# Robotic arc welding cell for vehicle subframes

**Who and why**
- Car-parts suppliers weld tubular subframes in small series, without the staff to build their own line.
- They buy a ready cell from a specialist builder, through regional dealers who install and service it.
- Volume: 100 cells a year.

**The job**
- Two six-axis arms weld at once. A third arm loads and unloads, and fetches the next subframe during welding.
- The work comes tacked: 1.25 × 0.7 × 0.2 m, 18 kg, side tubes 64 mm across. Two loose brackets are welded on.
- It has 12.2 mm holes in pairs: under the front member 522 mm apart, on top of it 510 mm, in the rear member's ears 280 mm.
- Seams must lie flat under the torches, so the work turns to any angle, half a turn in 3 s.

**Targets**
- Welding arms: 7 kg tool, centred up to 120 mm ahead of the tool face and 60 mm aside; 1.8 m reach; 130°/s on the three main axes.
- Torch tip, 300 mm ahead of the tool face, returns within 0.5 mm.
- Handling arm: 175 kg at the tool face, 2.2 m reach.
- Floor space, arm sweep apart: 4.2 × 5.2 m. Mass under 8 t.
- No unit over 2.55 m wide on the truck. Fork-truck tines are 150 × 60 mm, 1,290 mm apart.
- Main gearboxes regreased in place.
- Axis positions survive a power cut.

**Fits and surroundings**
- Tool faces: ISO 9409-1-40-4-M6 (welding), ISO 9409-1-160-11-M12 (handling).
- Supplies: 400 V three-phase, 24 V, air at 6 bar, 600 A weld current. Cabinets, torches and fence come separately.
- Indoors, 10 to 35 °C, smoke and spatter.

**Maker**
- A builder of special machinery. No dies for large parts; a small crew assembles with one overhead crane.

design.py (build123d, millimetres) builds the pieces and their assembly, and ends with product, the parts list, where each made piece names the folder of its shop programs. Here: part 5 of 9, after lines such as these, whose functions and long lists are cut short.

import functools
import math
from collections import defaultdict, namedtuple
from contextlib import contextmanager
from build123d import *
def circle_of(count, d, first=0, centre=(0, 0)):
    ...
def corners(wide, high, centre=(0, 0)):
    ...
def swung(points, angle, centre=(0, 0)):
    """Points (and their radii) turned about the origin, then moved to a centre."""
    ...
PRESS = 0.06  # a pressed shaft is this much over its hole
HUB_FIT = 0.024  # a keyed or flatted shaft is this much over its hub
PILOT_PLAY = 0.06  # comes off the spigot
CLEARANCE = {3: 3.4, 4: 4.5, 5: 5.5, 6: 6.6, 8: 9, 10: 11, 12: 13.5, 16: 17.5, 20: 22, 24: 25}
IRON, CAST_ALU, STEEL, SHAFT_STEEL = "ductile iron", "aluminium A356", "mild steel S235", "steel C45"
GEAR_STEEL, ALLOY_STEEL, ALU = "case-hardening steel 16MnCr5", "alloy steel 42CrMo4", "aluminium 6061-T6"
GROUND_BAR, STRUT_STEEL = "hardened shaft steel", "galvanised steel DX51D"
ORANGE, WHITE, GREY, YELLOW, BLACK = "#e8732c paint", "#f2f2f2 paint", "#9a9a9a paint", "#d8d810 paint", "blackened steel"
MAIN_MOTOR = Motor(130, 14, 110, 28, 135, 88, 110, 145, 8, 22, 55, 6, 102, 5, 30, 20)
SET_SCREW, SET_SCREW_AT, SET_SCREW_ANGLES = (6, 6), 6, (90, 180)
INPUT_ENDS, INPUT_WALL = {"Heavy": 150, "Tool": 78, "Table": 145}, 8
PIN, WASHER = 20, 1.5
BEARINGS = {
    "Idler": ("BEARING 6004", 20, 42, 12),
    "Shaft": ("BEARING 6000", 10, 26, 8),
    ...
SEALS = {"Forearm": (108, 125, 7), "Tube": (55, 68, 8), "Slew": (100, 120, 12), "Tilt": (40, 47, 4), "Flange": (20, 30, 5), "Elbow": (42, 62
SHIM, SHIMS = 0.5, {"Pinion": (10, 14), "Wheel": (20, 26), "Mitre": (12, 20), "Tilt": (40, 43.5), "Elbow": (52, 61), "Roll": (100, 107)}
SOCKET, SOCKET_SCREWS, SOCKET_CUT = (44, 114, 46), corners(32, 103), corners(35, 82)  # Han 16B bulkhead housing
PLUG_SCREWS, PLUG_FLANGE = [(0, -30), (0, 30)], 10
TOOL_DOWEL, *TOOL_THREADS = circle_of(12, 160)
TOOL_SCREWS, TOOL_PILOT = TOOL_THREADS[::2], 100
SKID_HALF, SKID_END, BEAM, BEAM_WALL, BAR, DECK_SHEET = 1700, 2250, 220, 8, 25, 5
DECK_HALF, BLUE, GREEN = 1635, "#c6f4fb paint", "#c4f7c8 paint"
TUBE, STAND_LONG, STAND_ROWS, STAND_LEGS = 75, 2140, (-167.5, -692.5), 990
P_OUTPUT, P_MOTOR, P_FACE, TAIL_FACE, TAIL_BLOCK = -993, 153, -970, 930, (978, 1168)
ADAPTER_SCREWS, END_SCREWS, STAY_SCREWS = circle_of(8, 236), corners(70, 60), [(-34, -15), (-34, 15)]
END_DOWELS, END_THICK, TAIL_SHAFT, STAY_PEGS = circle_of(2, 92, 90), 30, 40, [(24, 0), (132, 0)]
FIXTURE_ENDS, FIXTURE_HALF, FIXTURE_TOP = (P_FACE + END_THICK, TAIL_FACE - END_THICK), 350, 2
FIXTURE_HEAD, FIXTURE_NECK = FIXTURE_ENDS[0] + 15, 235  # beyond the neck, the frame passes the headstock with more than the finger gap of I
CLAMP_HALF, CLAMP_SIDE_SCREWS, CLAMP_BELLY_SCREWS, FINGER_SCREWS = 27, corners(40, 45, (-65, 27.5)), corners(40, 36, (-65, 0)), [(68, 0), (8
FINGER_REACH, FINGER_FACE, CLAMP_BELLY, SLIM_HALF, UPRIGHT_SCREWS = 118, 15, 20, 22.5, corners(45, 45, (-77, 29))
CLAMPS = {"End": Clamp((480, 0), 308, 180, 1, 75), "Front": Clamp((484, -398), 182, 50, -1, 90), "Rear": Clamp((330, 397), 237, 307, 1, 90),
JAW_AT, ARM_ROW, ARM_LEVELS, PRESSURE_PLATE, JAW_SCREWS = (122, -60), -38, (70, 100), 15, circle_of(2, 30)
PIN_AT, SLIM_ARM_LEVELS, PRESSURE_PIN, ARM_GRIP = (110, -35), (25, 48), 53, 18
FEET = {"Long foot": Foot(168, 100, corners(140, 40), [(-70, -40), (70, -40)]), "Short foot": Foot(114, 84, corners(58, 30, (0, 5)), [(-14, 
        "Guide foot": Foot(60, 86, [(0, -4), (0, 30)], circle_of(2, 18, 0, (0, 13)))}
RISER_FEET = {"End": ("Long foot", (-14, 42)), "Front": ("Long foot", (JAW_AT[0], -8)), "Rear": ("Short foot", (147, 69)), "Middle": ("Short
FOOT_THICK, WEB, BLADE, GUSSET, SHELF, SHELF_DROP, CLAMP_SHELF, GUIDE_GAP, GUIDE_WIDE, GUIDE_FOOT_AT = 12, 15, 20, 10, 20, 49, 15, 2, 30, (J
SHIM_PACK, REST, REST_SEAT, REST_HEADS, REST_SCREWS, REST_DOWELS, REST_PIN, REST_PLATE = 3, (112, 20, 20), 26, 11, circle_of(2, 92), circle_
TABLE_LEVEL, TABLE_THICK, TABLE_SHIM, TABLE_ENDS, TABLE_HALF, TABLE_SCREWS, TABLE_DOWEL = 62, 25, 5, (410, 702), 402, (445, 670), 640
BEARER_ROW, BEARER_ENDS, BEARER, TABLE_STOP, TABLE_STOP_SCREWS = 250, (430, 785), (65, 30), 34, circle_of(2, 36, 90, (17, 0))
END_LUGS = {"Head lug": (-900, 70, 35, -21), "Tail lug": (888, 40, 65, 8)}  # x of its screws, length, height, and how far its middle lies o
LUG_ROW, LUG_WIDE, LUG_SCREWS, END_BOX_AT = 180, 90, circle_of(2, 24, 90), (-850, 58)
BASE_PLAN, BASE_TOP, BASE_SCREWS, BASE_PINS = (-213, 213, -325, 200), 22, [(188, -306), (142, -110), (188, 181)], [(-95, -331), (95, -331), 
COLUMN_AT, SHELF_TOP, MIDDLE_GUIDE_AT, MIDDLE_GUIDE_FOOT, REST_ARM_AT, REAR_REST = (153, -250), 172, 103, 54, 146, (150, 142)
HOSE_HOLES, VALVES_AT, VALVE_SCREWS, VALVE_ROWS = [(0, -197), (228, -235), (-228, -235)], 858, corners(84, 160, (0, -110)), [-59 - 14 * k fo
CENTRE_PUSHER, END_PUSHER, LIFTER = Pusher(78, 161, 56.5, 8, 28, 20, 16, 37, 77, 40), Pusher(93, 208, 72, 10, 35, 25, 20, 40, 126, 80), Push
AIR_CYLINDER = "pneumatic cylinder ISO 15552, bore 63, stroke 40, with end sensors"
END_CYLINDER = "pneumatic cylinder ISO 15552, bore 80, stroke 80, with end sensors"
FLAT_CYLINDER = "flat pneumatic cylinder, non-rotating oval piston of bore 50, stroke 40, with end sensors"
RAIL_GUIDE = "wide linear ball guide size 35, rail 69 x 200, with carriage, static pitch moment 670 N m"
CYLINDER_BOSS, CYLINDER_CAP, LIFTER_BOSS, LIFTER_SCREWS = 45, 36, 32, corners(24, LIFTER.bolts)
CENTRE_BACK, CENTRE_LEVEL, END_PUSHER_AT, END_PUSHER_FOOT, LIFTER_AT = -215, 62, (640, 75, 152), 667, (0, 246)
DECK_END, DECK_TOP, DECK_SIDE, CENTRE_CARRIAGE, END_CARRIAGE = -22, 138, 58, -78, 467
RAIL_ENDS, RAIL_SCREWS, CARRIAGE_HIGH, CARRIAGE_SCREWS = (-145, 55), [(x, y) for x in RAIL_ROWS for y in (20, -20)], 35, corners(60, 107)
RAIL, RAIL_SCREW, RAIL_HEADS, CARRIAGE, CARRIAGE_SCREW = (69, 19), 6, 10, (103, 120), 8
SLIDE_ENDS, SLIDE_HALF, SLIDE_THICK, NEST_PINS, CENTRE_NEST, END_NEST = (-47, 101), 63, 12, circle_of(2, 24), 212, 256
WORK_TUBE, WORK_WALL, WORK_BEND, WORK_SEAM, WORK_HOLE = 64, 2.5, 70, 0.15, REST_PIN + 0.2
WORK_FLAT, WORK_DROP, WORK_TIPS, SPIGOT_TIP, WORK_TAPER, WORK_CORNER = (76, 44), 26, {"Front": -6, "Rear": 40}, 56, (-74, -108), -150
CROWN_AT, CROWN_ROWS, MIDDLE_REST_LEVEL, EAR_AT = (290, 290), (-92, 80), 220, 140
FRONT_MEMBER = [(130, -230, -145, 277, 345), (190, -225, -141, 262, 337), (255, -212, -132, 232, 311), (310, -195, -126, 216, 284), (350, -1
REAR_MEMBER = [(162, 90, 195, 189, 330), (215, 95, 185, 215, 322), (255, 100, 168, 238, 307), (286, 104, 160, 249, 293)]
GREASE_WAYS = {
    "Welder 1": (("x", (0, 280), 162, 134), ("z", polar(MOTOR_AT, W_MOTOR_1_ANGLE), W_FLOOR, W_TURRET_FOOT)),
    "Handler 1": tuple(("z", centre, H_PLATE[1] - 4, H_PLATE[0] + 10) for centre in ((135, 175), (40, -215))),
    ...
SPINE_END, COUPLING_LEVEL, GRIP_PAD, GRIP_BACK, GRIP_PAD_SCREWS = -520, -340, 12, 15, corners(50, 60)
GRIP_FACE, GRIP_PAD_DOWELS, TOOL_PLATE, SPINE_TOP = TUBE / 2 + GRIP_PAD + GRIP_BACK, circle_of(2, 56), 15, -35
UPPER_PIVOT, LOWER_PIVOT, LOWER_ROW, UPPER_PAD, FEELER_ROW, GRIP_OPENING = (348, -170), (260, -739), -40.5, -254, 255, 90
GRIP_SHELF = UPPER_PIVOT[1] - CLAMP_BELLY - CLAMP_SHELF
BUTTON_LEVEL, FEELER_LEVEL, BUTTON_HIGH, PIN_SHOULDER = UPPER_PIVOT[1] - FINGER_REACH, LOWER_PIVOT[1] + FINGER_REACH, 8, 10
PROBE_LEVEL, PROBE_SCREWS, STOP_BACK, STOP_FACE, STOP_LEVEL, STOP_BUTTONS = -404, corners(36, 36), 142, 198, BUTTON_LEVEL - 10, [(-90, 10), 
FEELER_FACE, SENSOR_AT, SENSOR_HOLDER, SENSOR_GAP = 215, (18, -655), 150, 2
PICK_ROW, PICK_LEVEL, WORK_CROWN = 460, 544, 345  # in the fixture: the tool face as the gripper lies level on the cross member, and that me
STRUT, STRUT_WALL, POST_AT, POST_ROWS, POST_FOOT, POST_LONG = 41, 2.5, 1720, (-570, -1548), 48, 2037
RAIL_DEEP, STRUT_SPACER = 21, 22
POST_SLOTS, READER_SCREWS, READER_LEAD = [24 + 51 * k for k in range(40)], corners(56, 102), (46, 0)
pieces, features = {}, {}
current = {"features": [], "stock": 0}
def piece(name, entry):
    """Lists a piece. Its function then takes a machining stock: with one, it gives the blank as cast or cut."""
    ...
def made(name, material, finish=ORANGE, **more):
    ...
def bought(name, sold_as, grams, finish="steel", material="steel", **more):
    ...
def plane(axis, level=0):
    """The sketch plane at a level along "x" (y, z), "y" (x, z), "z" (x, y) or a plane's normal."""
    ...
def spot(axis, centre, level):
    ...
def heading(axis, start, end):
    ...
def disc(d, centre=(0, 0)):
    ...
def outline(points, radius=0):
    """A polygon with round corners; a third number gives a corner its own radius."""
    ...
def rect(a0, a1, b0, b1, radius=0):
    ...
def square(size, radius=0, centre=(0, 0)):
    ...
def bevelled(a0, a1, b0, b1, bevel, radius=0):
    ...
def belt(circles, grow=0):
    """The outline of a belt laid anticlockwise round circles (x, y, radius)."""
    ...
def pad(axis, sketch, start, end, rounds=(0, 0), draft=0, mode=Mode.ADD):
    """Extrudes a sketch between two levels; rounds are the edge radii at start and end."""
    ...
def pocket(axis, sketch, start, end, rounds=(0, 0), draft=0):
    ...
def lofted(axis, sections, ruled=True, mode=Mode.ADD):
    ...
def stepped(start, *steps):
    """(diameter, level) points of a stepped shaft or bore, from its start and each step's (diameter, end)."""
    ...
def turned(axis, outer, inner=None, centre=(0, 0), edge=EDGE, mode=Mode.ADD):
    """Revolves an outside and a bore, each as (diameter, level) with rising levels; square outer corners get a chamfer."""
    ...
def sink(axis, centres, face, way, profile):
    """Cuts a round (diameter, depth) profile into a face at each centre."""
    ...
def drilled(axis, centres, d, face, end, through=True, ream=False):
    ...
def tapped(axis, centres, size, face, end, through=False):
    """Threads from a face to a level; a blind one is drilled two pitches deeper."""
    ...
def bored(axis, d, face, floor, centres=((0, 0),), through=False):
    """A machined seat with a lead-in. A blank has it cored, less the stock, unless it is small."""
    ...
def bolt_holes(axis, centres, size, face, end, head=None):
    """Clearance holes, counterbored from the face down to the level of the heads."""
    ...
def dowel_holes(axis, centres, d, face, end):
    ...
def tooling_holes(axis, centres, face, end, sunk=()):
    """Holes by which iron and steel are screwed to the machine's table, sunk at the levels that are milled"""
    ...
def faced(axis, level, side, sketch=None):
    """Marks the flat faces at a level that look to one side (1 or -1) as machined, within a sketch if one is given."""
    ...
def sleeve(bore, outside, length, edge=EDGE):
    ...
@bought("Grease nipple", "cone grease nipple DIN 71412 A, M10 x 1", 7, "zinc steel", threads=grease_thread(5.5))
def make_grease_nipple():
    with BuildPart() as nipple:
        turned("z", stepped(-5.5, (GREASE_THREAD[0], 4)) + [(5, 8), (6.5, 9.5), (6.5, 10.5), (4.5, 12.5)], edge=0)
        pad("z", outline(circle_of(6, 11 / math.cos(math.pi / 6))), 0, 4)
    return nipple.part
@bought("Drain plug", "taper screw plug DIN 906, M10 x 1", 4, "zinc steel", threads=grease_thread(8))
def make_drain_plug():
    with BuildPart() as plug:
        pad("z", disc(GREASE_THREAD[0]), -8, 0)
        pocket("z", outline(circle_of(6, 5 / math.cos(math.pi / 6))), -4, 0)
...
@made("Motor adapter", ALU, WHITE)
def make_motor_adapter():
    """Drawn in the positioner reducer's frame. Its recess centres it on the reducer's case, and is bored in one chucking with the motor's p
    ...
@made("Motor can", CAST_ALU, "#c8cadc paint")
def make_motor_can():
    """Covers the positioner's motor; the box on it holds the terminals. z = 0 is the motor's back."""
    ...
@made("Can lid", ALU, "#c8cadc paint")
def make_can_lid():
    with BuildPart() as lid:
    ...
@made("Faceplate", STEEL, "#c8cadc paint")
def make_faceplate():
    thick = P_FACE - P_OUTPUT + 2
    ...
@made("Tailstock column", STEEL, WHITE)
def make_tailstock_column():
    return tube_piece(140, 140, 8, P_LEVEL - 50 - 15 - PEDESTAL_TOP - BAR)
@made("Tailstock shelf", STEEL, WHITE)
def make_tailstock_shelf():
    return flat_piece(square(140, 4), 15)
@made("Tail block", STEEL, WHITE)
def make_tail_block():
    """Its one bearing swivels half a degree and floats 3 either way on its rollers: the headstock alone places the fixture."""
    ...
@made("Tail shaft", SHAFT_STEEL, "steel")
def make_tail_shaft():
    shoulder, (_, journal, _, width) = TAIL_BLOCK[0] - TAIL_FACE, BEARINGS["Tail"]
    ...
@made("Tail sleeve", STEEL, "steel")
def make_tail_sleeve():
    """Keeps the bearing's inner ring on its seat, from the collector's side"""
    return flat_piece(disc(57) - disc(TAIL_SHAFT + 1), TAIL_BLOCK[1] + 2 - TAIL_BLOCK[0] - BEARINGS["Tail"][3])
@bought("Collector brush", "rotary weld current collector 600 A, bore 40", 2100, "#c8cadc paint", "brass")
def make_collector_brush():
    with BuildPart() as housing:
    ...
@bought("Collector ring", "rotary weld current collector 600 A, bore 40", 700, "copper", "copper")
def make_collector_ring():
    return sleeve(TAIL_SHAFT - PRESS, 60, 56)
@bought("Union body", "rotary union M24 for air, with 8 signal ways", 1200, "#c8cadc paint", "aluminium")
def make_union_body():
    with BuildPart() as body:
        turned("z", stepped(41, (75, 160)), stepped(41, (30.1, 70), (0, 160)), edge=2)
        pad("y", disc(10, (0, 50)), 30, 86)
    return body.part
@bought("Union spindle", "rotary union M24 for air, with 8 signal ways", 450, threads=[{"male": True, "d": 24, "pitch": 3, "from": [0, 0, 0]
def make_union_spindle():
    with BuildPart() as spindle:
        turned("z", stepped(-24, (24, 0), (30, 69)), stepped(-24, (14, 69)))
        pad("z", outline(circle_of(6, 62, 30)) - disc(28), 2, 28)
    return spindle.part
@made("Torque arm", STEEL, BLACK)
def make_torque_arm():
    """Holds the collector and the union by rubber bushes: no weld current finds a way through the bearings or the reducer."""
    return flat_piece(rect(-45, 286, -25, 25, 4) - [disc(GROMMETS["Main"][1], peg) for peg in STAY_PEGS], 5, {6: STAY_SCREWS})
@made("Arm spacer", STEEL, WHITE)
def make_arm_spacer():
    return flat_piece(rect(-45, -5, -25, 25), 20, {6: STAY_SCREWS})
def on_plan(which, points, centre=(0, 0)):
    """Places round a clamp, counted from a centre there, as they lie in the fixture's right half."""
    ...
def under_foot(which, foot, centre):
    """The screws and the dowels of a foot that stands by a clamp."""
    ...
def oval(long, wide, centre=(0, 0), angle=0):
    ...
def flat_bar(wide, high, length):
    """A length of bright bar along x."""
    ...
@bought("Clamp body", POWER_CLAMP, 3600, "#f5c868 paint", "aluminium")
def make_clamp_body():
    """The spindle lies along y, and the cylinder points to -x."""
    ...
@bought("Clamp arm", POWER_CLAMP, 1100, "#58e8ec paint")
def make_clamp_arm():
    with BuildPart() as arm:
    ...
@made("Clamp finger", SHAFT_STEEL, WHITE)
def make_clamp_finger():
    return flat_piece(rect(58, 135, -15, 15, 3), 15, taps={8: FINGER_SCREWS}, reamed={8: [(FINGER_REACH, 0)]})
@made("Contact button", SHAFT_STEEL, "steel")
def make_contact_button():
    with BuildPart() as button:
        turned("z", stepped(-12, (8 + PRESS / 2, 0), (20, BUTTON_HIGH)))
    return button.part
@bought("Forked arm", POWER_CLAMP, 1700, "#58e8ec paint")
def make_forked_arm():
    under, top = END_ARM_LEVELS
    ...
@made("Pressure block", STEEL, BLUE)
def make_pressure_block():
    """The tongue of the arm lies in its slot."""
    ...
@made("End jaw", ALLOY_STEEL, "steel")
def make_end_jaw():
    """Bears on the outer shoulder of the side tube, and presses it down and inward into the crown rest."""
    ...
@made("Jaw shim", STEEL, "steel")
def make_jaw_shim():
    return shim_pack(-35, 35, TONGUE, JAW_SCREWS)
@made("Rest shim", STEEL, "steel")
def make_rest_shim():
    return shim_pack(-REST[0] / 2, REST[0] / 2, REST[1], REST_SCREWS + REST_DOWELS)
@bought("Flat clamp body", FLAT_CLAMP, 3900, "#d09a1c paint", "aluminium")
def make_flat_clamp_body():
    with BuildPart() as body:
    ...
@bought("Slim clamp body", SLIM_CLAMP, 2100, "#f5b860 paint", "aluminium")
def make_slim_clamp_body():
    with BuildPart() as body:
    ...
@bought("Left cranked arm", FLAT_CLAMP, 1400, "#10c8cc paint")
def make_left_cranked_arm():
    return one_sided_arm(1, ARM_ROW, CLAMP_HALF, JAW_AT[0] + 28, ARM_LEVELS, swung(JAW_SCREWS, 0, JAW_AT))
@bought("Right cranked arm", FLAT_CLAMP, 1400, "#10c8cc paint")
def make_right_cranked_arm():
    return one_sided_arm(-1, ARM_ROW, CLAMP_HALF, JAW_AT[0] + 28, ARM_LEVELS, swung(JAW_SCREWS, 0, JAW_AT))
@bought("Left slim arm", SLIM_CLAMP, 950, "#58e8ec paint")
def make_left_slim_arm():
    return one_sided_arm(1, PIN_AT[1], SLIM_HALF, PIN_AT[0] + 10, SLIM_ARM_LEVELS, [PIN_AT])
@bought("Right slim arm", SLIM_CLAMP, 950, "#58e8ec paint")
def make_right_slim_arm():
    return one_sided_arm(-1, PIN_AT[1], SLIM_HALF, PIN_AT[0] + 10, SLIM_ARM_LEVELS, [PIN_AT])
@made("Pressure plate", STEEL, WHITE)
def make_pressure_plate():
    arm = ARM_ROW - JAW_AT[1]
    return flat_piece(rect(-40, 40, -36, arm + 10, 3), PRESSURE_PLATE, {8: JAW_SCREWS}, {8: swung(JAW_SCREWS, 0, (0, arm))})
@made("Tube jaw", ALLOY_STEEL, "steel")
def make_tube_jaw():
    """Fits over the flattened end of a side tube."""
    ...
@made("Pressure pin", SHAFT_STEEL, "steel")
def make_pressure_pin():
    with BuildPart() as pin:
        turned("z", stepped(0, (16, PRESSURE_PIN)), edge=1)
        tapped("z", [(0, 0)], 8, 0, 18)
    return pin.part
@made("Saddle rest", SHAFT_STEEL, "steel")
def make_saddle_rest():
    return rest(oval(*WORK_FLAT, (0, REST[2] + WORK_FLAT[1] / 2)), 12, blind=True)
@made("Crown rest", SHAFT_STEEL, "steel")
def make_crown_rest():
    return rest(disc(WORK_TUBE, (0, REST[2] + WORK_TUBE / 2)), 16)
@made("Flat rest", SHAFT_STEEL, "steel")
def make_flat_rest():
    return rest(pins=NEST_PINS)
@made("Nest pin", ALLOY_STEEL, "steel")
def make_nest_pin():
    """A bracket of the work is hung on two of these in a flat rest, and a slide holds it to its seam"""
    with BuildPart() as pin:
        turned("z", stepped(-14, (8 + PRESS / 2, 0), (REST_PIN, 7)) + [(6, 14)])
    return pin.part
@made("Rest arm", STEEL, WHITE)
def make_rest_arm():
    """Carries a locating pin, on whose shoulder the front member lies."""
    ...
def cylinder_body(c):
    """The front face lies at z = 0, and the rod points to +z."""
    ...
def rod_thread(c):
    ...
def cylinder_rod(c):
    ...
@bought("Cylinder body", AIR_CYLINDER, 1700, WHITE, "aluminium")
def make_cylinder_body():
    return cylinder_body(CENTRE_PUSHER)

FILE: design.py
@bought("Cylinder rod", AIR_CYLINDER, 330, threads=rod_thread(CENTRE_PUSHER))
def make_cylinder_rod():
    return cylinder_rod(CENTRE_PUSHER)


@bought("End cylinder body", END_CYLINDER, 2900, WHITE, "aluminium")
def make_end_cylinder_body():
    return cylinder_body(END_PUSHER)


@bought("End cylinder rod", END_CYLINDER, 850, threads=rod_thread(END_PUSHER))
def make_end_cylinder_rod():
    return cylinder_rod(END_PUSHER)


@bought("Lifter body", FLAT_CYLINDER, 1100, "#f5b060 paint", "aluminium")
def make_lifter_body():
    cap = outline(corners(42, LIFTER.size), 4)
    with BuildPart() as body:
        pad("z", cap, 0, -CYLINDER_CAP)
        pad("z", oval(LIFTER.size - 7, 38, angle=90), -CYLINDER_CAP, 44 - LIFTER.length)
        pad("z", cap, 44 - LIFTER.length, -LIFTER.length)
        for corner in corners(42, LIFTER.size):
            pocket("z", square(24, 5, corner), -LIFTER.length, 16 - LIFTER.length)
        turned("z", stepped(-10, (LIFTER_BOSS, LIFTER.nose)))
        pocket("z", disc(LIFTER.rod + 0.1), LIFTER.nose, -70 - LIFTER.stroke)
        tapped("z", LIFTER_SCREWS, LIFTER.screw, 0, -16)
    return body.part


@bought("Lifter rod", FLAT_CYLINDER, 330, threads=rod_thread(LIFTER))
def make_lifter_rod():
    return cylinder_rod(LIFTER)


@made("Lifter yoke", STEEL, WHITE)
def make_lifter_yoke():
    """Runs two pins up into the ears of the rear member, and draws them before the work is lifted"""
    top = REAR_MEMBER[0][3] - PIN_SHOULDER - (FIXTURE_TOP - 20 + LIFTER.shoulder)
    right = [(EAR_AT + 14, 0, 10), (EAR_AT + 14, top, 0), (EAR_AT - 14, top, 0), (EAR_AT - 14, BLADE, 10)]
    with BuildPart() as yoke:
        pad("z", outline(right + [(-x, y, r) for x, y, r in reversed(right)]), -BAR / 2, BAR / 2)
        drilled("y", [(0, 0)], LIFTER.thread + 0.5, BLADE, 0)
        dowel_holes("y", circle_of(2, 2 * EAR_AT), REST_PIN, top, top - 14)
    return yoke.part


def rail_section(play=0):
    half, high = RAIL[0] / 2, RAIL[1]
    return rect(-half - play, half + play, 0, high + play) - [outline(circle_of(4, 5 - 4 * play, 0, (y, high - 5))) for y in (half, -half)]


@bought("Guide rail", RAIL_GUIDE, 1950, BLUE)
def make_guide_rail():
    with BuildPart() as rail:
        pad("x", rail_section(), *RAIL_ENDS)
        bolt_holes("z", RAIL_SCREWS, RAIL_SCREW, RAIL[1], 0, head=RAIL_HEADS)
    return rail.part


@bought("Guide carriage", RAIL_GUIDE, 1100, WHITE)
def make_guide_carriage():
    long, wide = CARRIAGE
    with BuildPart() as carriage:
        pad("x", rect(-wide / 2, wide / 2, 4, CARRIAGE_HIGH, 1) - rail_section(0.05), -long / 2, long / 2)
        tapped("z", CARRIAGE_SCREWS, CARRIAGE_SCREW, CARRIAGE_HIGH, CARRIAGE_HIGH - 15)
    return carriage.part


@made("Slide plate", STEEL, WHITE)
def make_slide_plate():
    return flat_piece(rect(*SLIDE_ENDS, -SLIDE_HALF, SLIDE_HALF), SLIDE_THICK, {CARRIAGE_SCREW: CARRIAGE_SCREWS})


def rest_seat(axis, centre, face, deep=18):
    """Threads and dowel holes for a rest or a nest."""
    tapped(axis, swung(REST_SCREWS, 0, centre), 8, face, face - deep)
    dowel_holes(axis, swung(REST_DOWELS, 0, centre), 8, face, face - 13)


@made("Centre upright", STEEL, WHITE)
def make_centre_upright():
    """Its tongue reaches down to the piston rod."""
    foot = DECK_TOP + CARRIAGE_HIGH
    right = [(22, CENTRE_LEVEL - 22, 8), (22, foot, 8), (SLIDE_HALF, foot, 0), (SLIDE_HALF, 253, 4)]
    with BuildPart() as upright:
        pad("z", outline(right + [(-x, y, r) for x, y, r in reversed(right)]), 0, BLADE)
        drilled("z", [(0, CENTRE_LEVEL)], CENTRE_PUSHER.thread + 0.5, BLADE, 0)
        rest_seat("z", (0, CENTRE_NEST), BLADE, 14)
    return upright.part


@made("End upright", STEEL, WHITE)
def make_end_upright():
    with BuildPart() as upright:
        pad("z", rect(-SLIDE_HALF, SLIDE_HALF, TABLE_LEVEL + CARRIAGE_HIGH + SLIDE_THICK, END_NEST + 14), 0, BLADE)
        rest_seat("z", (0, END_NEST), BLADE, 14)
    return upright.part


@made("Slide driver", STEEL, WHITE)
def make_slide_driver():
    foot, rod = TABLE_LEVEL + CARRIAGE_HIGH + SLIDE_THICK, END_PUSHER_AT[2]
    with BuildPart() as driver:
        pad("z", outline([(-22, foot), (22, foot), (22, rod + 22, 8), (-22, rod + 22, 8)]), 0, BLADE)
        drilled("z", [(0, rod)], END_PUSHER.thread + 1, BLADE, 0)
    return driver.part


@made("Cylinder bracket", STEEL, WHITE)
def make_cylinder_bracket():
    centre, half = (0, END_PUSHER_AT[2]), FEET["Short foot"].long / 2
    plan = outline([(-half, TABLE_LEVEL + FOOT_THICK), (half, TABLE_LEVEL + FOOT_THICK), (half, 205, 8), (-half, 205, 8)])
    return flat_piece(plan - disc(CYLINDER_BOSS + 0.5, centre), WEB, {END_PUSHER.screw: corners(END_PUSHER.bolts, END_PUSHER.bolts, centre)})


@made("Centre base", STEEL, WHITE)
def make_centre_base():
    """Lies against three pins in the fixture plate."""
    return flat_piece(rect(*BASE_PLAN, 8) - rect(-115, 115, 10, 165, 30) - disc(20, HOSE_HOLES[0]), BASE_TOP - FIXTURE_TOP, {10: both_sides(BASE_SCREWS)})


@made("Centre bracket", STEEL, WHITE)
def make_centre_bracket():
    centre, right = (0, CENTRE_LEVEL), [(45, BASE_TOP, 0), (45, 58, 2), (78, 58, 2), (78, DECK_TOP, 2)]
    plan = outline(right + [(-x, y, r) for x, y, r in reversed(right)])
    return flat_piece(plan - disc(CYLINDER_BOSS + 0.5, centre), WEB, {CENTRE_PUSHER.screw: corners(CENTRE_PUSHER.bolts, CENTRE_PUSHER.bolts, centre)})


@made("Slide deck", STEEL, WHITE)
def make_slide_deck():
    return flat_piece(rect(-DECK_SIDE, DECK_SIDE, CENTRE_BACK, DECK_END), WEB, taps={RAIL_SCREW: swung(RAIL_SCREWS, 90, (0, CENTRE_CARRIAGE))})


@made("Slide gusset", STEEL, WHITE)
def make_slide_gusset():
    return flat_piece(outline([(46, BASE_TOP), (118, BASE_TOP), (118, 80), (92, DECK_TOP), (DECK_SIDE, DECK_TOP), (DECK_SIDE, DECK_TOP - WEB), (46, DECK_TOP - WEB)]), GUSSET)


@made("Shelf column", STEEL, WHITE)
def make_shelf_column():
    return tube_piece(TUBE, 50, 4, SHELF_TOP - SHELF - BASE_TOP)


@made("Middle shelf", STEEL, WHITE)
def make_middle_shelf():
    (_, row), = on_plan("Middle", [PIN_AT])
    guide, arm = (MIDDLE_GUIDE_AT, FRONT_MEMBER[0][1] - GUIDE_GAP - MIDDLE_GUIDE_FOOT), (REST_ARM_AT, row)
    screws, pins = under_foot("Middle", *RISER_FEET["Middle"])
    screws += swung(FEET["Guide foot"].screws, 180, guide) + swung(REST_SCREWS, 0, arm)
    pins += swung(FEET["Guide foot"].dowels, 180, guide) + swung(REST_DOWELS, 0, arm)
    return flat_piece(rect(87, 203, -376, -150, 4), SHELF, taps={8: screws}, reamed={8: pins})


@made("Rest post", STEEL, WHITE)
def make_rest_post():
    top = REAR_MEMBER[0][3] - REST[2] - SHIM_PACK
    with BuildPart() as post:
        pad("z", rect(-REST[0] / 2, REST[0] / 2, BASE_TOP, top), 0, BLADE)
        rest_seat("y", (0, BLADE / 2), top)
    return post.part


@made("Fixture beam", STEEL, WHITE)
def make_fixture_beam():
    return tube_piece(50, TUBE, 4, FIXTURE_ENDS[1] - FIXTURE_HEAD)


@made("Fixture rung", STEEL, WHITE)
def make_fixture_rung():
    return tube_piece(50, 50, 4, 2 * FIXTURE_HALF - 110)


@made("Fixture plate", STEEL, WHITE)
def make_fixture_plate():
    plan = rect(*FIXTURE_ENDS, -FIXTURE_HALF, FIXTURE_HALF) - rect(-290, 290, -40, 120, 40) - disc(LIFTER_BOSS + 0.5, LIFTER_AT) - [disc(20, hole) for hole in HOSE_HOLES]
    for end in FIXTURE_ENDS:
        plan -= square(130, 10, (end, 0))  # room for the end screws and the air line
    for side in (1, -1):
        plan -= rect(P_FACE, FIXTURE_HEAD, side * FIXTURE_NECK, side * 2 * FIXTURE_HALF, 10)
    lugs = [screw for x, *_ in END_LUGS.values() for y in (LUG_ROW, -LUG_ROW) for screw in swung(LUG_SCREWS, 0, (x, y))]
    return flat_piece(plan, 20, {LIFTER.screw: swung(LIFTER_SCREWS, 0, LIFTER_AT)}, {10: both_sides(BASE_SCREWS) + lugs}, {12: BASE_PINS})

@made("End block", STEEL, WHITE)
def make_end_block():
    """Its outer face is milled after welding and left bare: the weld current goes through it to the tail shaft."""
    with BuildPart() as block:
        pad("z", outline([(-130, -93), (130, -93), (130, 10), (62, 70), (-62, 70), (-130, 10)], 5) - disc(44), 0, END_THICK)
        faced("z", END_THICK, 1)
        tooling_holes("z", both_sides([(100, -60)]), END_THICK, 0, [END_THICK])
        bolt_holes("z", END_SCREWS, 16, END_THICK, 0)
        drilled("z", END_DOWELS, 12, END_THICK, 0, ream=True)
    return block.part


def end_lug(long, high, offset):
    """Takes a hoist ring when the fixture is changed."""
    with BuildPart() as lug:
        flat_bar(long, high, LUG_WIDE)
        bolt_holes("z", swung(LUG_SCREWS, 90, (LUG_WIDE / 2, offset)), 10, high / 2, -high / 2)
        for face, end in ((0, 18), (LUG_WIDE, LUG_WIDE - 18)):
            tapped("x", [(0, 20 - high / 2)], 12, face, end)
    return lug.part


@made("Head lug", STEEL, "#f5b860 paint")
def make_head_lug():
    return end_lug(*END_LUGS["Head lug"][1:])


@made("Tail lug", STEEL, WHITE)
def make_tail_lug():
    return end_lug(*END_LUGS["Tail lug"][1:])


@made("Table bearer", STEEL, BLUE)
def make_table_bearer():
    start, top = BEARER_ENDS[0], BEARER[1] / 2
    with BuildPart() as bearer:
        flat_bar(*BEARER, BEARER_ENDS[1] - start)
        tapped("z", [(x - start, 0) for x in TABLE_SCREWS], 12, top, -top, through=True)
        tapped("z", swung(TABLE_STOP_SCREWS, 0, (TABLE_ENDS[1] - start, 0)), 8, top, top - 18)
        dowel_holes("z", [(TABLE_DOWEL - start, 0)], 12, top, top - 22)
    return bearer.part


@made("Table shim", STEEL, BLACK)
def make_table_shim():
    """Ground at assembly until its table lies level with the centre base"""
    return flat_piece(rect(BEARER_ENDS[0], TABLE_ENDS[1] - 4, -30, 30, 3), TABLE_SHIM, {12: [(x, 0) for x in (*TABLE_SCREWS, TABLE_DOWEL)]})


@made("Table stop", STEEL, "#a8f4f4 paint")
def make_table_stop():
    top = BEARER[1] / 2
    with BuildPart() as stop:
        flat_bar(*BEARER, TABLE_STOP)
        bolt_holes("z", TABLE_STOP_SCREWS, 8, top, -top, head=0)
    return stop.part


@made("Side table", STEEL, WHITE)
def make_side_table():
    """Carries all that holds one side tube, and on the right the end slide; the left one is turned over."""
    (inner, outer), short, row = TABLE_ENDS, FEET["Short foot"], END_PUSHER_AT[1]
    feet = [*(under_foot(which, *RISER_FEET[which]) for which in ("End", "Front", "Rear")), under_foot("Front", "Guide foot", GUIDE_FOOT_AT),
            [swung(holes, -90, (END_PUSHER_FOOT, row)) for holes in (short.screws, short.dowels)]]
    rows = lambda *places: [(x, y) for x in places for y in (BEARER_ROW, -BEARER_ROW)]
    screws, pins = ([hole for foot in feet for hole in foot[k]] for k in (0, 1))
    plan = outline([(inner, -289), (545, -TABLE_HALF), (outer, -TABLE_HALF), (outer, TABLE_HALF), (inner, TABLE_HALF)], 12)
    return flat_piece(plan, TABLE_THICK, {12: rows(*TABLE_SCREWS)}, {8: screws, RAIL_SCREW: swung(RAIL_SCREWS, 180, (END_CARRIAGE, row))}, {8: pins, 12: rows(TABLE_DOWEL)})


def riser_foot(name):
    foot = FEET[name]
    return flat_piece(outline(corners(foot.long, foot.wide)), FOOT_THICK, {8: foot.screws}, reamed={8: foot.dowels})


@made("Long foot", STEEL, GREY)
def make_long_foot():
    return riser_foot("Long foot")


@made("Short foot", STEEL, WHITE)
def make_short_foot():
    return riser_foot("Short foot")


@made("Guide foot", STEEL, YELLOW)
def make_guide_foot():
    return riser_foot("Guide foot")


def riser_web(which, plan):
    """Carries an upright clamp; x runs from its pivot toward the work, and y up from the fixture's axis."""
    return flat_piece(outline(plan), WEB, {8: swung(UPRIGHT_SCREWS, 90, (0, CLAMPS[which].level))})


@made("Front riser", STEEL, GREY)
def make_front_riser():
    foot = TABLE_LEVEL + FOOT_THICK
    return riser_web("Front", [(-66, 68, 3), (36, 68), (36, foot), (180, foot), (180, 141, 3), (-66, 141, 3)])


@made("Rear riser", STEEL, WHITE)
def make_rear_riser():
    """Its horn leads the side tube down into its rest."""
    foot, horn = TABLE_LEVEL + FOOT_THICK, JAW_AT[0] - WORK_FLAT[0] / 2 - GUIDE_GAP
    return riser_web("Rear", [(-66, 112, 5), (-34, foot, 5), (204, foot), (204, 147, 3), (horn, 147, 3), (horn, 300, 20), (horn - 14, 345, 2), (52, 345, 2), (52, 147, 3), (8, 147, 3), (8, 196, 3), (-66, 196, 3)])


@made("Middle riser", STEEL, WHITE)
def make_middle_riser():
    foot = SHELF_TOP + FOOT_THICK
    return riser_web("Middle", [(-82, foot), (24, foot), (12, 315, 5), (-70, 315, 5)])


@made("End riser", STEEL, WHITE)
def make_end_riser():
    """One blade carries the clamp and the rest that it presses on, so that the clamp's force stays within it."""
    clamp, foot = CLAMPS["End"], TABLE_LEVEL + FOOT_THICK
    crown, seat, top = clamp.pivot[0] - CROWN_AT[0], CROWN_AT[1] - WORK_TUBE / 2 - REST[2] - SHIM_PACK, clamp.level - CLAMP_BELLY - CLAMP_SHELF
    tip = crown + REST[0] / 2
    plan = [(-40, foot), (95, foot), (95, 150, 5), (147, 150, 3), (147, 175, 5), (218, 175, 10), (tip, 205, 5), (tip, seat), (40, seat, 20), (-25, top), (-85, top), (-85, 238, 3), (-47, 238, 5), (-40, 215, 20)]
    with BuildPart() as blade:
        pad("z", outline(plan), 0, BLADE)
        rest_seat("y", (crown, BLADE / 2), seat)
    return blade.part


@made("Clamp shelf", STEEL, WHITE)
def make_clamp_shelf():
    return flat_piece(rect(-100, -27, -CLAMP_HALF, 57, 3), CLAMP_SHELF, {8: CLAMP_BELLY_SCREWS})


@made("Rest shelf", STEEL, WHITE)
def make_rest_shelf():
    return flat_piece(rect(-REST[0] / 2, REST[0] / 2, -14, CLAMP_HALF - JAW_AT[1]), SHELF, taps={8: REST_SCREWS}, reamed={8: REST_DOWELS})


def gusset(wide, high):
    return flat_piece(outline([(0, 0), (wide, 0), (wide, 6), (6, high), (0, high)]), GUSSET)


@made("Riser gusset", STEEL, GREY)
def make_riser_gusset():
    return gusset(60, 68)


@made("Shelf gusset", STEEL, WHITE)
def make_shelf_gusset():
    return gusset(45, 33)


@made("Tall gusset", STEEL, WHITE)
def make_tall_gusset():
    return gusset(46, 104)


@made("Guide gusset", STEEL, YELLOW)
def make_guide_gusset():
    return gusset(72, 136)


@made("End box", STEEL, WHITE)
def make_end_box():
    return tube_piece(270, 170, 6, 245)


@made("End box lid", STEEL, WHITE)
def make_end_box_lid():
    return flat_piece(outline(corners(266, 166), 10), 5)


@made("Side guide", STEEL, YELLOW)
def make_side_guide():
    """Leads the end of a side tube down past its face."""
    return flat_piece(outline([(0, 0), (16, 0), (16, 164), (34, 190), (22, 198), (0, 168)]), GUIDE_WIDE)


@made("Middle guide", STEEL, "#f4f450 paint")
def make_middle_guide():
    foot, centre = FEET["Guide foot"], (MIDDLE_GUIDE_FOOT, GUIDE_WIDE / 2)
    with BuildPart() as guide:
        pad("z", outline([(0, 0), (96, 0), (96, FOOT_THICK), (34, FOOT_THICK), (18, 164), (36, 200), (24, 208), (0, 170)]), 0, GUIDE_WIDE)
        bolt_holes("y", swung(foot.screws, -90, centre), 8, FOOT_THICK, 0)
        drilled("y", swung(foot.dowels, -90, centre), 8, 0, FOOT_THICK, ream=True)
    return guide.part


@made("Valve bracket", STEEL, WHITE)
def make_valve_bracket():
    return flat_piece(rect(-54, 54, -200, -8) - disc(20, (0, -104)), 10, taps={6: VALVE_SCREWS})


@bought("Valve terminal", "valve terminal 24 V with eight 5/2 valves, sensor inputs and bus node", 2400, WHITE, "aluminium")
def make_valve_terminal():
    solenoids = VALVE_ROWS[:6]
    with BuildPart() as terminal:
        pad("z", rect(-53, 53, -200, -20, 3), 0, 24)
        pad("z", rect(-48, -34, -180, -40, 2), 24, 44, (0, 4))  # pressure gallery
        pad("z", rect(31, 45, -180, -40, 2), 24, 56)  # strip of lamps
        pad("z", rect(-26, 26, -170, -50), 24, 58)
        for start, end, way in ((-50, -20, 1), (-166, -200, -1)):
            pad("z", rect(-29, 29, *sorted((start, end)), 2), 24, 72)  # end plates, with the ports for supply and exhaust
            for level in (34, 58):
                pocket("y", disc(13, (0, level)), end, end - 6 * way)
                pocket("x", disc(10, ((start + end) / 2, level)), -29, -25)
        with BuildSketch(plane("z", 24)):
            with Locations([(0, y) for y in VALVE_ROWS]):
                Rectangle(58, 11)
        extrude(amount=46)
        for d, start, long in ((12, -62, 12), (8, -66, 4), (11, -73, 7)):  # push-in fittings
            with BuildSketch(plane("x", start)):
                with Locations([(y, 12) for y in VALVE_ROWS]):
                    Circle(d / 2)
            extrude(amount=long)
        pocket("z", rect(2, 12, solenoids[-1] - 6, solenoids[0] + 6), 70, 62)
        sink("z", [(x, y) for x in (-20, -9, 21) for y in solenoids], 70, Vector(0, 0, -1), stepped(0, (6, 3)))  # hand overrides
        sink("z", [(38, y) for y in VALVE_ROWS], 56, Vector(0, 0, -1), stepped(0, (7, 2)))
        bolt_holes("z", VALVE_SCREWS, 6, 24, 0, head=11)
    return terminal.part


def tube_point(which, row, rise=0):
    return Vector(*on_plan(which, [(JAW_AT[0], row)])[0], CLAMPS[which].level - WORK_DROP + rise)


def tube_end(which):
    """The plane across an end of the right side tube, with its origin on the tube's underside."""
    outward = tube_point(which, 1) - tube_point(which, 0)
    return Plane(tube_point(which, 0), x_dir=Vector(0, 0, 1).cross(outward), z_dir=outward)


@functools.cache
def side_tube(inset=0):
    """The right side tube as a solid, an inset within its skin: bent four times, and flattened at both ends."""
    radius = WORK_TUBE / 2 - inset
    run = lambda which: [tube_point(which, row, WORK_TUBE / 2) for row in (WORK_TAPER[1], WORK_CORNER)]
    with BuildPart() as tube:
        with BuildLine() as line:
            FilletPolyline(*run("Front"), *((CROWN_AT[0], y, CROWN_AT[1]) for y in CROWN_ROWS), *reversed(run("Rear")), radius=WORK_BEND)
        for which, tip in WORK_TIPS.items():
            end = tube_end(which)
            flattened, circle = oval(WORK_FLAT[0] - 2 * inset, WORK_FLAT[1] - 2 * inset, (0, WORK_FLAT[1] / 2)), disc(2 * radius, (0, WORK_TUBE / 2))
            if which == "Front":
                sweep((plane(end, WORK_TAPER[1]) * circle).face(), line.wire())
            lofted(end, [(WORK_TAPER[1], circle), (WORK_TAPER[0], flattened)])
            pad(end, flattened, WORK_TAPER[0], tip)
    return tube.part


def side_member(side):
    tip, middle = WORK_TIPS["Front"], (0, WORK_FLAT[1] / 2)
    with BuildPart() as member:
        add(side_tube())
        add(side_tube(WORK_WALL), mode=Mode.SUBTRACT)
        pad(tube_end("Front"), oval(WORK_FLAT[0] - WORK_WALL, WORK_FLAT[1] - WORK_WALL, middle), tip - 12, tip)
        pad(tube_end("Front"), disc(32, middle), tip, SPIGOT_TIP, (0, 2))  # mounting spigot
        if side < 0:
            mirror(about=Plane.YZ, mode=Mode.REPLACE)
    return member.part


@bought("Right member", "work: right side tube of a subframe, with its spigot", 4100, "#c818c8 paint", prop=True)
def make_right_member():
    return side_member(1)


@bought("Left member", "work: left side tube of a subframe, with its spigot", 4100, "#c818c8 paint", prop=True)
def make_left_member():
    return side_member(-1)


def half_member(rows, section, mode=Mode.ADD):
    """The right half of a cross member: straight in the middle, and drawn down toward the side tube."""
    pad("x", section(*rows[0][1:]), 0, rows[0][0], mode=mode)
    lofted("x", [(x, section(*sizes)) for x, *sizes in rows], ruled=False, mode=mode)


def channel(front, back, web, edge, radius):
    """A pressed channel, with its web and its edges at two levels."""
    inside = web + math.copysign(WORK_WALL, edge - web)
    return outline([(front, edge), (front, web, radius), (back, web, radius), (back, edge), (back - WORK_WALL, edge),
                    (back - WORK_WALL, inside, radius - WORK_WALL), (front + WORK_WALL, inside, radius - WORK_WALL), (front + WORK_WALL, edge)])


@bought("Upper shell", "work: upper shell of a subframe's front member", 2600, "#e8d8b0 paint", prop=True)
def make_upper_shell():
    """Its two flats take the middle clamps, and have the gripper's locating holes."""
    hole, level = (FEELER_ROW, PICK_ROW + FEELER_LEVEL), PICK_LEVEL - FEELER_FACE - PIN_SHOULDER
    with BuildPart() as shell:
        half_member(FRONT_MEMBER, lambda front, back, bottom, top: channel(front, back, top, bottom + 22, 22))
        pad("z", belt([(*centre, 13) for centre in (hole, *on_plan("Middle", [PIN_AT]))]), level - 23, level)
        pocket("z", disc(WORK_HOLE, hole), level, level - 32)
        add(side_tube(-WORK_SEAM), mode=Mode.SUBTRACT)
        mirror(about=Plane.YZ)
    return shell.part


@bought("Lower shell", "work: lower shell of a subframe's front member", 1700, "#1870c8 paint", prop=True)
def make_lower_shell():
    """Laps into the upper shell, and lies on two pins."""
    (pin,), lap = on_plan("Middle", [PIN_AT]), WORK_WALL + WORK_SEAM
    with BuildPart() as shell:
        half_member(FRONT_MEMBER, lambda front, back, bottom, top: channel(front + lap, back - lap, bottom, bottom + 30, 16))
        pad("z", disc(26, pin), MIDDLE_REST_LEVEL, MIDDLE_REST_LEVEL + 20)
        pocket("z", disc(WORK_HOLE, pin), MIDDLE_REST_LEVEL, MIDDLE_REST_LEVEL + 20)
        add(side_tube(-WORK_SEAM), mode=Mode.SUBTRACT)
        mirror(about=Plane.YZ)
    return shell.part


@bought("Rear member", "work: deep rear member of a subframe", 5000, "#f8f0c4 paint", prop=True)
def make_rear_member():
    """Its top has the gripper's two seats, and its ears the holes for the lifter's pins"""
    (_, _, back, bottom, top), seat = REAR_MEMBER[0], (STOP_BUTTONS[1][0], PICK_ROW + BUTTON_LEVEL)
    with BuildPart() as member:
        for inset, mode in ((0, Mode.ADD), (WORK_WALL, Mode.SUBTRACT)):
            half_member(REAR_MEMBER, lambda a0, a1, b0, b1: rect(a0 + inset, a1 - inset, b0 + inset, b1 - inset, 12 - inset), mode)
        pad("z", disc(24, seat), top - 2, PICK_LEVEL - STOP_FACE - BUTTON_HIGH)
        ear = outline([(EAR_AT - 20, back - 12), (EAR_AT + 20, back - 12), (EAR_AT + 20, LIFTER_AT[1] + 20, 15), (EAR_AT - 20, LIFTER_AT[1] + 20, 15)])
        pad("z", ear - disc(WORK_HOLE, (EAR_AT, LIFTER_AT[1])), bottom, bottom + 4)
        add(side_tube(-WORK_SEAM), mode=Mode.SUBTRACT)
        mirror(about=Plane.YZ)
    return member.part


def work_bracket(place, reach):
    """A folded bracket whose web lies on a nest, at z = 0 of a plane."""
    pad(Plane(place.origin, x_dir=place.x_dir, z_dir=-place.y_dir), channel(-25, 25, 0, reach, 5), -20, 20)
    for pin in NEST_PINS:
        pocket(place, disc(WORK_HOLE, pin), 0, WORK_WALL)


@bought("Centre work bracket", "work: bracket on a subframe's rear member", 75, "#e8d8b0 paint", prop=True)
def make_centre_work_bracket():
    nest = CENTRE_CARRIAGE + SLIDE_ENDS[1] + BLADE + SHIM_PACK + REST[2]
    with BuildPart() as bracket:
        work_bracket(Plane((0, nest, CENTRE_NEST), x_dir=(1, 0, 0), z_dir=(0, 1, 0)), REAR_MEMBER[0][1] - nest - WORK_SEAM)
    return bracket.part


@bought("Side work bracket", "work: bracket on a subframe's right side tube", 100, "#c818c8 paint", prop=True)
def make_side_work_bracket():
    nest = END_CARRIAGE - SLIDE_ENDS[1] - SHIM_PACK - REST[2]
    with BuildPart() as bracket:
        work_bracket(Plane((nest, END_PUSHER_AT[1], END_NEST), x_dir=(0, 1, 0), z_dir=(-1, 0, 0)), 50)
        add(side_tube(-WORK_SEAM), mode=Mode.SUBTRACT)
    return bracket.part


# ---------------------------------------------------------------- Gripper


def tool_plate(thick, pilot_floor):
    """Holes and pilot to ISO 9409-1-160-11-M12."""
    with BuildPart() as plate:
        pad("z", bevelled(-100, 100, -100, 100, 14) - disc(40), 0, thick)
        bored("z", TOOL_PILOT, thick, pilot_floor, through=not pilot_floor)
        bolt_holes("z", swung(TOOL_SCREWS, 90), 12, thick, 0)
        drilled("z", swung([TOOL_DOWEL], 90), 12, thick, 0, ream=True)
        tooling_holes("z", corners(160, 160), thick, 0)
    return plate.part


@made("Tool plate", STEEL, WHITE)
def make_tool_plate():
    return tool_plate(TOOL_PLATE, 0)


@made("Gripper adapter", STEEL, WHITE)
def make_gripper_adapter():
    thick = -SPINE_TOP - TOOL_PLATE
    return tool_plate(thick, thick - 4)


@made("Centring ring", SHAFT_STEEL, "steel")
def make_centring_ring():
    """Reaches from the adapter through the tool plate into the flange's recess"""
    return sleeve(84, TOOL_PILOT - PILOT_PLAY, TOOL_PLATE + 11, edge=1)


@made("Gripper spine", STEEL, WHITE)
def make_gripper_spine():
    with BuildPart() as spine:
        box_tube(TUBE, TUBE, 5, SPINE_TOP - SPINE_END)
        tapped("y", swung(PLUG_SCREWS, 90, (COUPLING_LEVEL - SPINE_END, 0)), 5, TUBE / 2, TUBE / 2 - 5, through=True)
        for side in (1, -1):
            tapped("z", swung(PROBE_SCREWS, 0, (PROBE_LEVEL - SPINE_END, 0)), 6, side * TUBE / 2, side * (TUBE / 2 - 5), through=True)
    return spine.part


@made("Gripper bar", STEEL, WHITE)
def make_gripper_bar():
    return tube_piece(TUBE, TUBE, 5, 2 * FEELER_ROW + 100)


@made("Gripper gusset", STEEL, WHITE)
def make_gripper_gusset():
    return flat_piece(outline([(-75, 0), (-36, -170), (36, -170), (75, 0)]), 8)


@made("Gripper pad", STEEL, WHITE)
def make_gripper_pad():
    return flat_piece(outline(corners(90, 100), 4), GRIP_PAD, taps={8: GRIP_PAD_SCREWS}, reamed={8: GRIP_PAD_DOWELS})


@made("Bracket back", STEEL, WHITE)
def make_bracket_back():
    return flat_piece(outline(corners(90, 100), 4), GRIP_BACK, {8: GRIP_PAD_SCREWS}, reamed={8: GRIP_PAD_DOWELS})


@made("Bracket shelf", STEEL, WHITE)
def make_bracket_shelf():
    return flat_piece(rect(GRIP_FACE - UPPER_PIVOT[0], -28, -27, 27), CLAMP_SHELF, {8: CLAMP_BELLY_SCREWS})


@made("Bracket web", STEEL, WHITE)
def make_bracket_web():
    return flat_piece(outline([(GRIP_FACE, GRIP_SHELF), (GRIP_FACE, -302), (STOP_BACK, -302), (STOP_BACK, STOP_LEVEL + 20), (180, STOP_LEVEL + 20), (180, -243, 12), (300, -243), (320, -220), (320, GRIP_SHELF)]), 12)


@made("Stop bar", STEEL, WHITE)
def make_stop_bar():
    with BuildPart() as bar:
        pad("z", rect(STOP_BACK, STOP_FACE, -105, 105, 4), 0, 20)
        dowel_holes("x", STOP_BUTTONS, 8, STOP_FACE, STOP_FACE - 14)
    return bar.part


@made("Clamp hanger", STEEL, WHITE)
def make_clamp_hanger():
    plan = [(GRIP_FACE, -512), (GRIP_FACE, -604), (112, -604, 10), (112, -806), (225, -806), (225, -722), (172, -722, 8), (172, -545), (140, -512)]
    return flat_piece(outline(plan), 15, {8: [(LOWER_PIVOT[0] + x, LOWER_PIVOT[1] - z) for x, z in CLAMP_SIDE_SCREWS]})


@made("Feeler arm", STEEL, WHITE)
def make_feeler_arm():
    with BuildPart() as arm:
        pad("z", outline([(GRIP_FACE, -532), (GRIP_FACE, -572), (180, -572, 10), (180, -642), (FEELER_FACE, -642), (FEELER_FACE, -532)]), 0, 20)
        dowel_holes("x", [(FEELER_LEVEL, 10)], 12, FEELER_FACE, FEELER_FACE - 14)
        bolt_holes("x", [(FEELER_LEVEL, 10)], 6, 180, FEELER_FACE - 14)
    return arm.part


@made("Locating pin", ALLOY_STEEL, "steel")
def make_locating_pin():
    with BuildPart() as pin:
        turned("z", stepped(-12, (12 + PRESS / 2, 0), (20, PIN_SHOULDER), (REST_PIN, 26)) + [(4, 38)])
        tapped("z", [(0, 0)], 6, -12, 3)
    return pin.part


@made("Sensor holder", STEEL, WHITE)
def make_sensor_holder():
    return flat_piece(rect(-16.5, 16.5, -15, 15), 20, {12: [(0, 0)]})


@bought("Part sensor", "inductive proximity switch M12 x 1, range 4, 24 V, with plug", 40, threads=[{"male": True, "d": 12, "pitch": 1, "from": [0, 0, 0], "to": [0, 0, -70]}])
def make_part_sensor():
    """Its face is at z = 0, and its plug behind."""
    with BuildPart() as sensor:
        turned("z", stepped(-102, (13, -80), (15, -70), (12, 0)))
    return sensor.part


@piece("Sensor nut", {"bought": "ISO4035 M12x1"})
def make_sensor_nut():
    with BuildPart() as nut:
        pad("z", outline(circle_of(6, 18 / math.cos(math.pi / 6))) - disc(12), 0, 6)
    return nut.part


@made("Probe block", STEEL, "#70e0f0 paint")
def make_probe_block():
    return flat_piece(square(55, 3), 20, {6: PROBE_SCREWS}, reamed={10: [(0, 0)]})

@made("Probe rod", GROUND_BAR, "steel")
def make_probe_rod():
    current["features"].append(Sawn({"type": "round", "d": 10}, 270, 0, 0))
    with BuildPart() as rod:
        pad("x", disc(10), 0, 270)
    return rod.part


# ---------------------------------------------------------------- Strut frame


def strut_slots(which):
    """Middle and length of each slot."""
    span = POST_ROWS[0] - POST_ROWS[1]
    return [(s, 28) for s in POST_SLOTS] if which == "post" else [(STRUT / 2, 14), *((STRUT / 2 + span * k / 10, 70) for k in range(1, 10)), (STRUT / 2 + span, 14)]


def strut(length, deep, slots):
    half, t = STRUT / 2, STRUT_WALL
    with BuildPart() as channel:
        pad("x", outline([(-half, deep), (-half, 0, 2 * t), (half, 0, 2 * t), (half, deep), (half - t, deep), (half - t, t, t), (t - half, t, t), (t - half, deep)]), 0, length)
        with BuildSketch():
            for middle, long in slots:
                with Locations((middle, 0)):
                    SlotOverall(long, CLEARANCE[10])
        extrude(amount=t, mode=Mode.SUBTRACT)
    return channel.part


@made("Strut post", STRUT_STEEL, "zinc steel")
def make_strut_post():
    return strut(POST_LONG, STRUT, strut_slots("post"))


@made("Strut rail", STRUT_STEEL, "zinc steel")
def make_strut_rail():
    return strut(POST_ROWS[0] - POST_ROWS[1] + STRUT, RAIL_DEEP, strut_slots("rail"))


@made("Post spacer", SHAFT_STEEL, "steel")
def make_post_spacer():
    """Keeps the bolt from crushing the channel"""
    return sleeve(CLEARANCE[10], STRUT_SPACER, STRUT - STRUT_WALL)


@made("Rail spacer", SHAFT_STEEL, "steel")
def make_rail_spacer():
    """The same under the reader's plate"""
    return sleeve(CLEARANCE[10], STRUT_SPACER, RAIL_DEEP - STRUT_WALL)


@made("Post pad", STEEL, GREEN)
def make_post_pad():
    return flat_piece(rect(-30, 30, 0, 150), POST_AT - SKID_HALF, taps={10: [(0, POST_SLOTS[k]) for k in (0, 2)]})


@made("Reader plate", STEEL, "#f05050 paint")
def make_reader_plate():
    return flat_piece(square(150), 15, {8: [READER_LEAD]}, {10: READER_SCREWS, 5: swung(PLUG_SCREWS, 90)}, reamed={PIN: [(0, 0)]})


@made("Reader rod", SHAFT_STEEL, "steel")
def make_reader_rod():
    with BuildPart() as rod:
        turned("z", stepped(-14, (PIN + PRESS, 0), (25, 305)), edge=1)
    return rod.part


@bought("Code reader", "code reader 24 V with lamp, on a cross clamp for a 25 rod", 900, "#404040 paint", "aluminium")
def make_code_reader():
    """x runs along its rod."""
    lean = -15
    with BuildPart() as reader:
        pad("y", rect(-18, 18, -58, 24, 4), -20, 20, (2, 2))
        pad("y", outline(swung(corners(62, 56), lean, (2, -40)), 3), 18, 50)
        pad("y", outline(swung(corners(42, 92), lean, (50, -56)), 6), 16, 84, (3, 3))
        pad("y", outline(swung(corners(6, 70), lean, (58, 16))), 40, 60)
        pad("y", outline(swung(corners(32, 66), lean, (82, 76)), 3), 30, 70, (2, 2))
        pocket("x", disc(25), -20, 20)
    return reader.part


# ---------------------------------------------------------------- Putting together

at, chamber_of = defaultdict(list), {}
bodies = defaultdict(list, skid=[])
joins, joints, loops, couples, drives, tools, springs, cables, reamed_together = ([] for _ in range(9))
benches = [[]]
WAYS = {"+x": (1, 0, 0), "-x": (-1, 0, 0), "+y": (0, 1, 0), "-y": (0, -1, 0), "+z": (0, 0, 1), "-z": (0, 0, -1)}
FLIP = Rot(180, 0, 0)
ALONG = Plane.YZ.location  # z along the link, x to its left


def across(side):
    """z to the left (1) or right (-1), x forward."""
    return Rot(-90 * side, 0, 0)


def up(level):
    return Pos(0, 0, level)


def spin(angle):
    return Rot(0, 0, angle)


def where(place, *point):
    return [round(v, 4) for v in (place * Pos(*point or (0, 0, 0))).position]


def toward(place, way):
    return [round(v, 7) for v in ((place * Pos(*WAYS.get(way, way))).position - place.position).normalized()]


def copy_of(name, place, body):
    at[name].append(place)
    copy = f"{name}-{len(at[name])}"
    bodies[body].append(copy)
    return copy


def step(copies, place, way, travel):
    benches[-1].append({"put": copies, "from": toward(place, way), "travel": travel})


def put(name, place, body, way="+z", travel=150, **held):
    """One copy, which comes from a side of its own frame; held names its joins, as press=copy."""
    copy = copy_of(name, place, body)
    step([copy], place, way, travel)
    joins.extend([copy, other, how] for how, others in held.items() for other in ([others] if isinstance(others, str) else others))
    return copy


@contextmanager
def bench(name, place, way, travel, aside=None):
    """What is put within is built aside, and then goes in as one; aside is the move that brings it before its seat."""
    benches.append([])
    yield
    steps = benches.pop()
    benches[-1].append({"group": name, "steps": steps})
    if aside:
        benches[-1].append({"put": ["@" + name], "path": [[travel * v for v in toward(place, way)], aside]})
    else:
        step(["@" + name], place, way, travel)


def screws(size, length, place, centres, body, kind="Screw", aside=None, sunk=0):
    """Screws whose heads bear on z = 0 of a place, or in a spot face sunk to it; aside gives the move that brings each in under an overhang."""
    name = f"{kind} M{size}x{length}"
    standard = {"Screw": "ISO4762", "Set screw": "ISO4026", "Bolt": "ISO4017"}[kind]
    pieces[name] = {"bought": f"{standard} M{size}x{length}"}
    fit([copy_of(name, place * Pos(*centre), body) for centre in centres], place, centres, length + sunk + 2, aside)


def fit(copies, place, centres, travel, aside):
    if not aside:
        return step(copies, place, (0, 0, travel), abs(travel))
    for copy, centre in zip(copies, centres):
        benches[-1].append({"put": [copy], "path": [[round(b - a, 4) for a, b in zip(where(place), where(place, *move))] for move in ((0, 0, travel), aside(*centre))]})


def end_screw(washer, place, body, sunk=0):
    """A washer and a screw in a shaft's end, at z = 0 of a place, keep a gear or a bearing on."""
    put(washer, place, body, travel=20 + sunk)
    screws(4, 10, place * up(WASHER), [(0, 0)], body, sunk=sunk)


def set_screws(m, place, end, body):
    """The set screws in the hub of the gear at a place, drawn down on its motor's shaft."""
    size, length = SET_SCREW
    for angle in SET_SCREW_ANGLES:
        screws(size, length, place * outward(angle).location * up((m.shaft + HUB_FIT) / 2 + length), [(0, end - SET_SCREW_AT)], body, "Set screw", sunk=INPUT_WALL - length)


def dowels(d, length, place, centres, body, seat, proud=None, aside=None):
    """Dowels pressed into a seat at z = 0 of a place; half of each stands proud, unless another length is given."""
    name = f"Dowel {d}x{length}"
    pieces[name] = {"bought": f"ISO2338 {d}x{length}"}
    copies = [copy_of(name, place * Pos(*centre, (length / 2 if proud is None else proud) - length), body) for centre in centres]
    fit(copies, place, centres, length + 5, aside)
    joins.extend([copy, seat, "press"] for copy in copies)


def ream_together(*copies):
    """The dowel holes of two pieces get their last cut together, when these have been lined up and screwed tight."""
    pair = [copy.rpartition("-")[0] for copy in copies]
    if pair not in reamed_together:
        reamed_together.append(pair)


def shim(kind, place, body, way="+z", travel=60):
    bore, outside = SHIMS[kind]
    pieces[f"{kind} shim"] = {"bought": f"laminated shim ring {bore} x {outside} x {SHIM}", "material": "steel", "finish": "steel", "grams": round(0.003 * (outside ** 2 - bore ** 2), 1)}
    put(f"{kind} shim", place, body, way, travel)


def seal(kind, place, body, seat, way="+z", travel=40):
    shaft, outside, width = SEALS[kind]
    pieces[f"{kind} seal"] = {"bought": f"radial shaft seal {shaft} x {outside} x {width}, NBR", "material": "rubber NBR", "finish": "black rubber", "grams": round(0.001 * (outside ** 2 - shaft ** 2) * width)}
    put(f"{kind} seal", place, body, way, travel, press=seat)


def grease_fittings(gearbox, place, body):
    """A nipple in a gearbox's inlet, and a plug in its drain, which is left out while grease is pumped through."""
    for name, (axis, centre, face, end) in zip(("Grease nipple", "Drain plug"), GREASE_WAYS[gearbox]):
        put(name, place * Plane(spot(axis, centre, face), z_dir=heading(axis, end, face)).location, body, travel=12)


def base_socket(place):
    put("Base socket", place, "skid", travel=40)
    screws(4, 16, place * up(5), SOCKET_SCREWS, "skid")


def from_outside(x, y):
    return 4 * x, 4 * y, 0


def bearing(kind, place, inner, outer, way="+z", travel=60):
    """inner and outer: the body of each ring and the copy that it is pressed to, if that is there yet."""
    sold_as, bore, outside, width = BEARINGS[kind]
    rings = []
    for which, share, (body, seat) in (("inner", 0.35, inner), ("outer", 0.65, outer)):
        name = f"{kind} bearing {which}"
        pieces[name] = {"bought": sold_as}
        if not sold_as.startswith("BEARING"):
            pieces[name].update(material="steel", finish="steel", grams=round(share * 0.0046 * (outside ** 2 - bore ** 2) * width))
        rings.append(copy_of(name, place, body))
        if seat:
            joins.append([rings[-1], seat, "press"])
    step(rings, place, way, travel)
    return rings


def hinge(name, on, moves, place, limits=None, pose=0):
    """A hinge about z of a place. limits are the controller's, from the arm's own zero."""
    joints.append({"name": name, "type": "hinge", "on": on, "moves": moves, "at": where(place), "axis": toward(place, "+z")})
    if limits:
        joints[-1]["range"] = [round(limit - pose, 1) for limit in limits]


def geared(name, on, place, drive, ratio, between, **more):
    """A shaft that is a body of its own and follows another joint."""
    hinge(name, on, name, place)
    couples.append({"follows": name, "drive": drive, "ratio": ratio, "between": between, **more})


def drive(joint, motor, rated, peak, speed, **more):
    drives.append({"joint": joint, "by": list(motor), "rated": rated, "peak": peak, "speed": speed, "brake": True, **more})


def cable(d, *stations, finish="black rubber"):
    """Each station: a body, a place on it, and then points with the way that the cable heads there."""
    cables.append({"d": d, "finish": finish, "through": [[body, where(place, *point), toward(place, way)] for body, place, *run in stations for point, way in zip(run[::2], run[1::2])]})


def bow(body, place, start, end, length, side):
    """The station in the middle of a free length of cable between two points of a place, bowed forward (side 1) or back."""
    start, end = Vector(start), Vector(end)
    chord = end - start
    out = Vector(0, side, 0).cross(chord).normalized() * math.sqrt(length ** 2 - chord.length ** 2)
    return body, place, tuple((start + end + out) / 2), tuple(chord)


def into_cover(body, seat):
    """The last station of a cable to a frame 130 motor."""
    level = -MAIN_MOTOR.length - 14
    return body, seat, (66, 0, level), "-x", (MAIN_MOTOR.plug_at, 0, level), "-x"


def servo(size, place, body, joint, key=0, travel=150):
    """A motor with its stator, brake and resolver; gives its stator and its rotor."""
    fixed = [copy_of(f"{size} motor {part}", place, body) for part in ("case", "stator", "brake", "resolver")]
    rotor = copy_of(f"{size} motor rotor", place * spin(key), f"{joint} rotor")
    step([*fixed, rotor], place, "-z", travel)
    return fixed[1], rotor
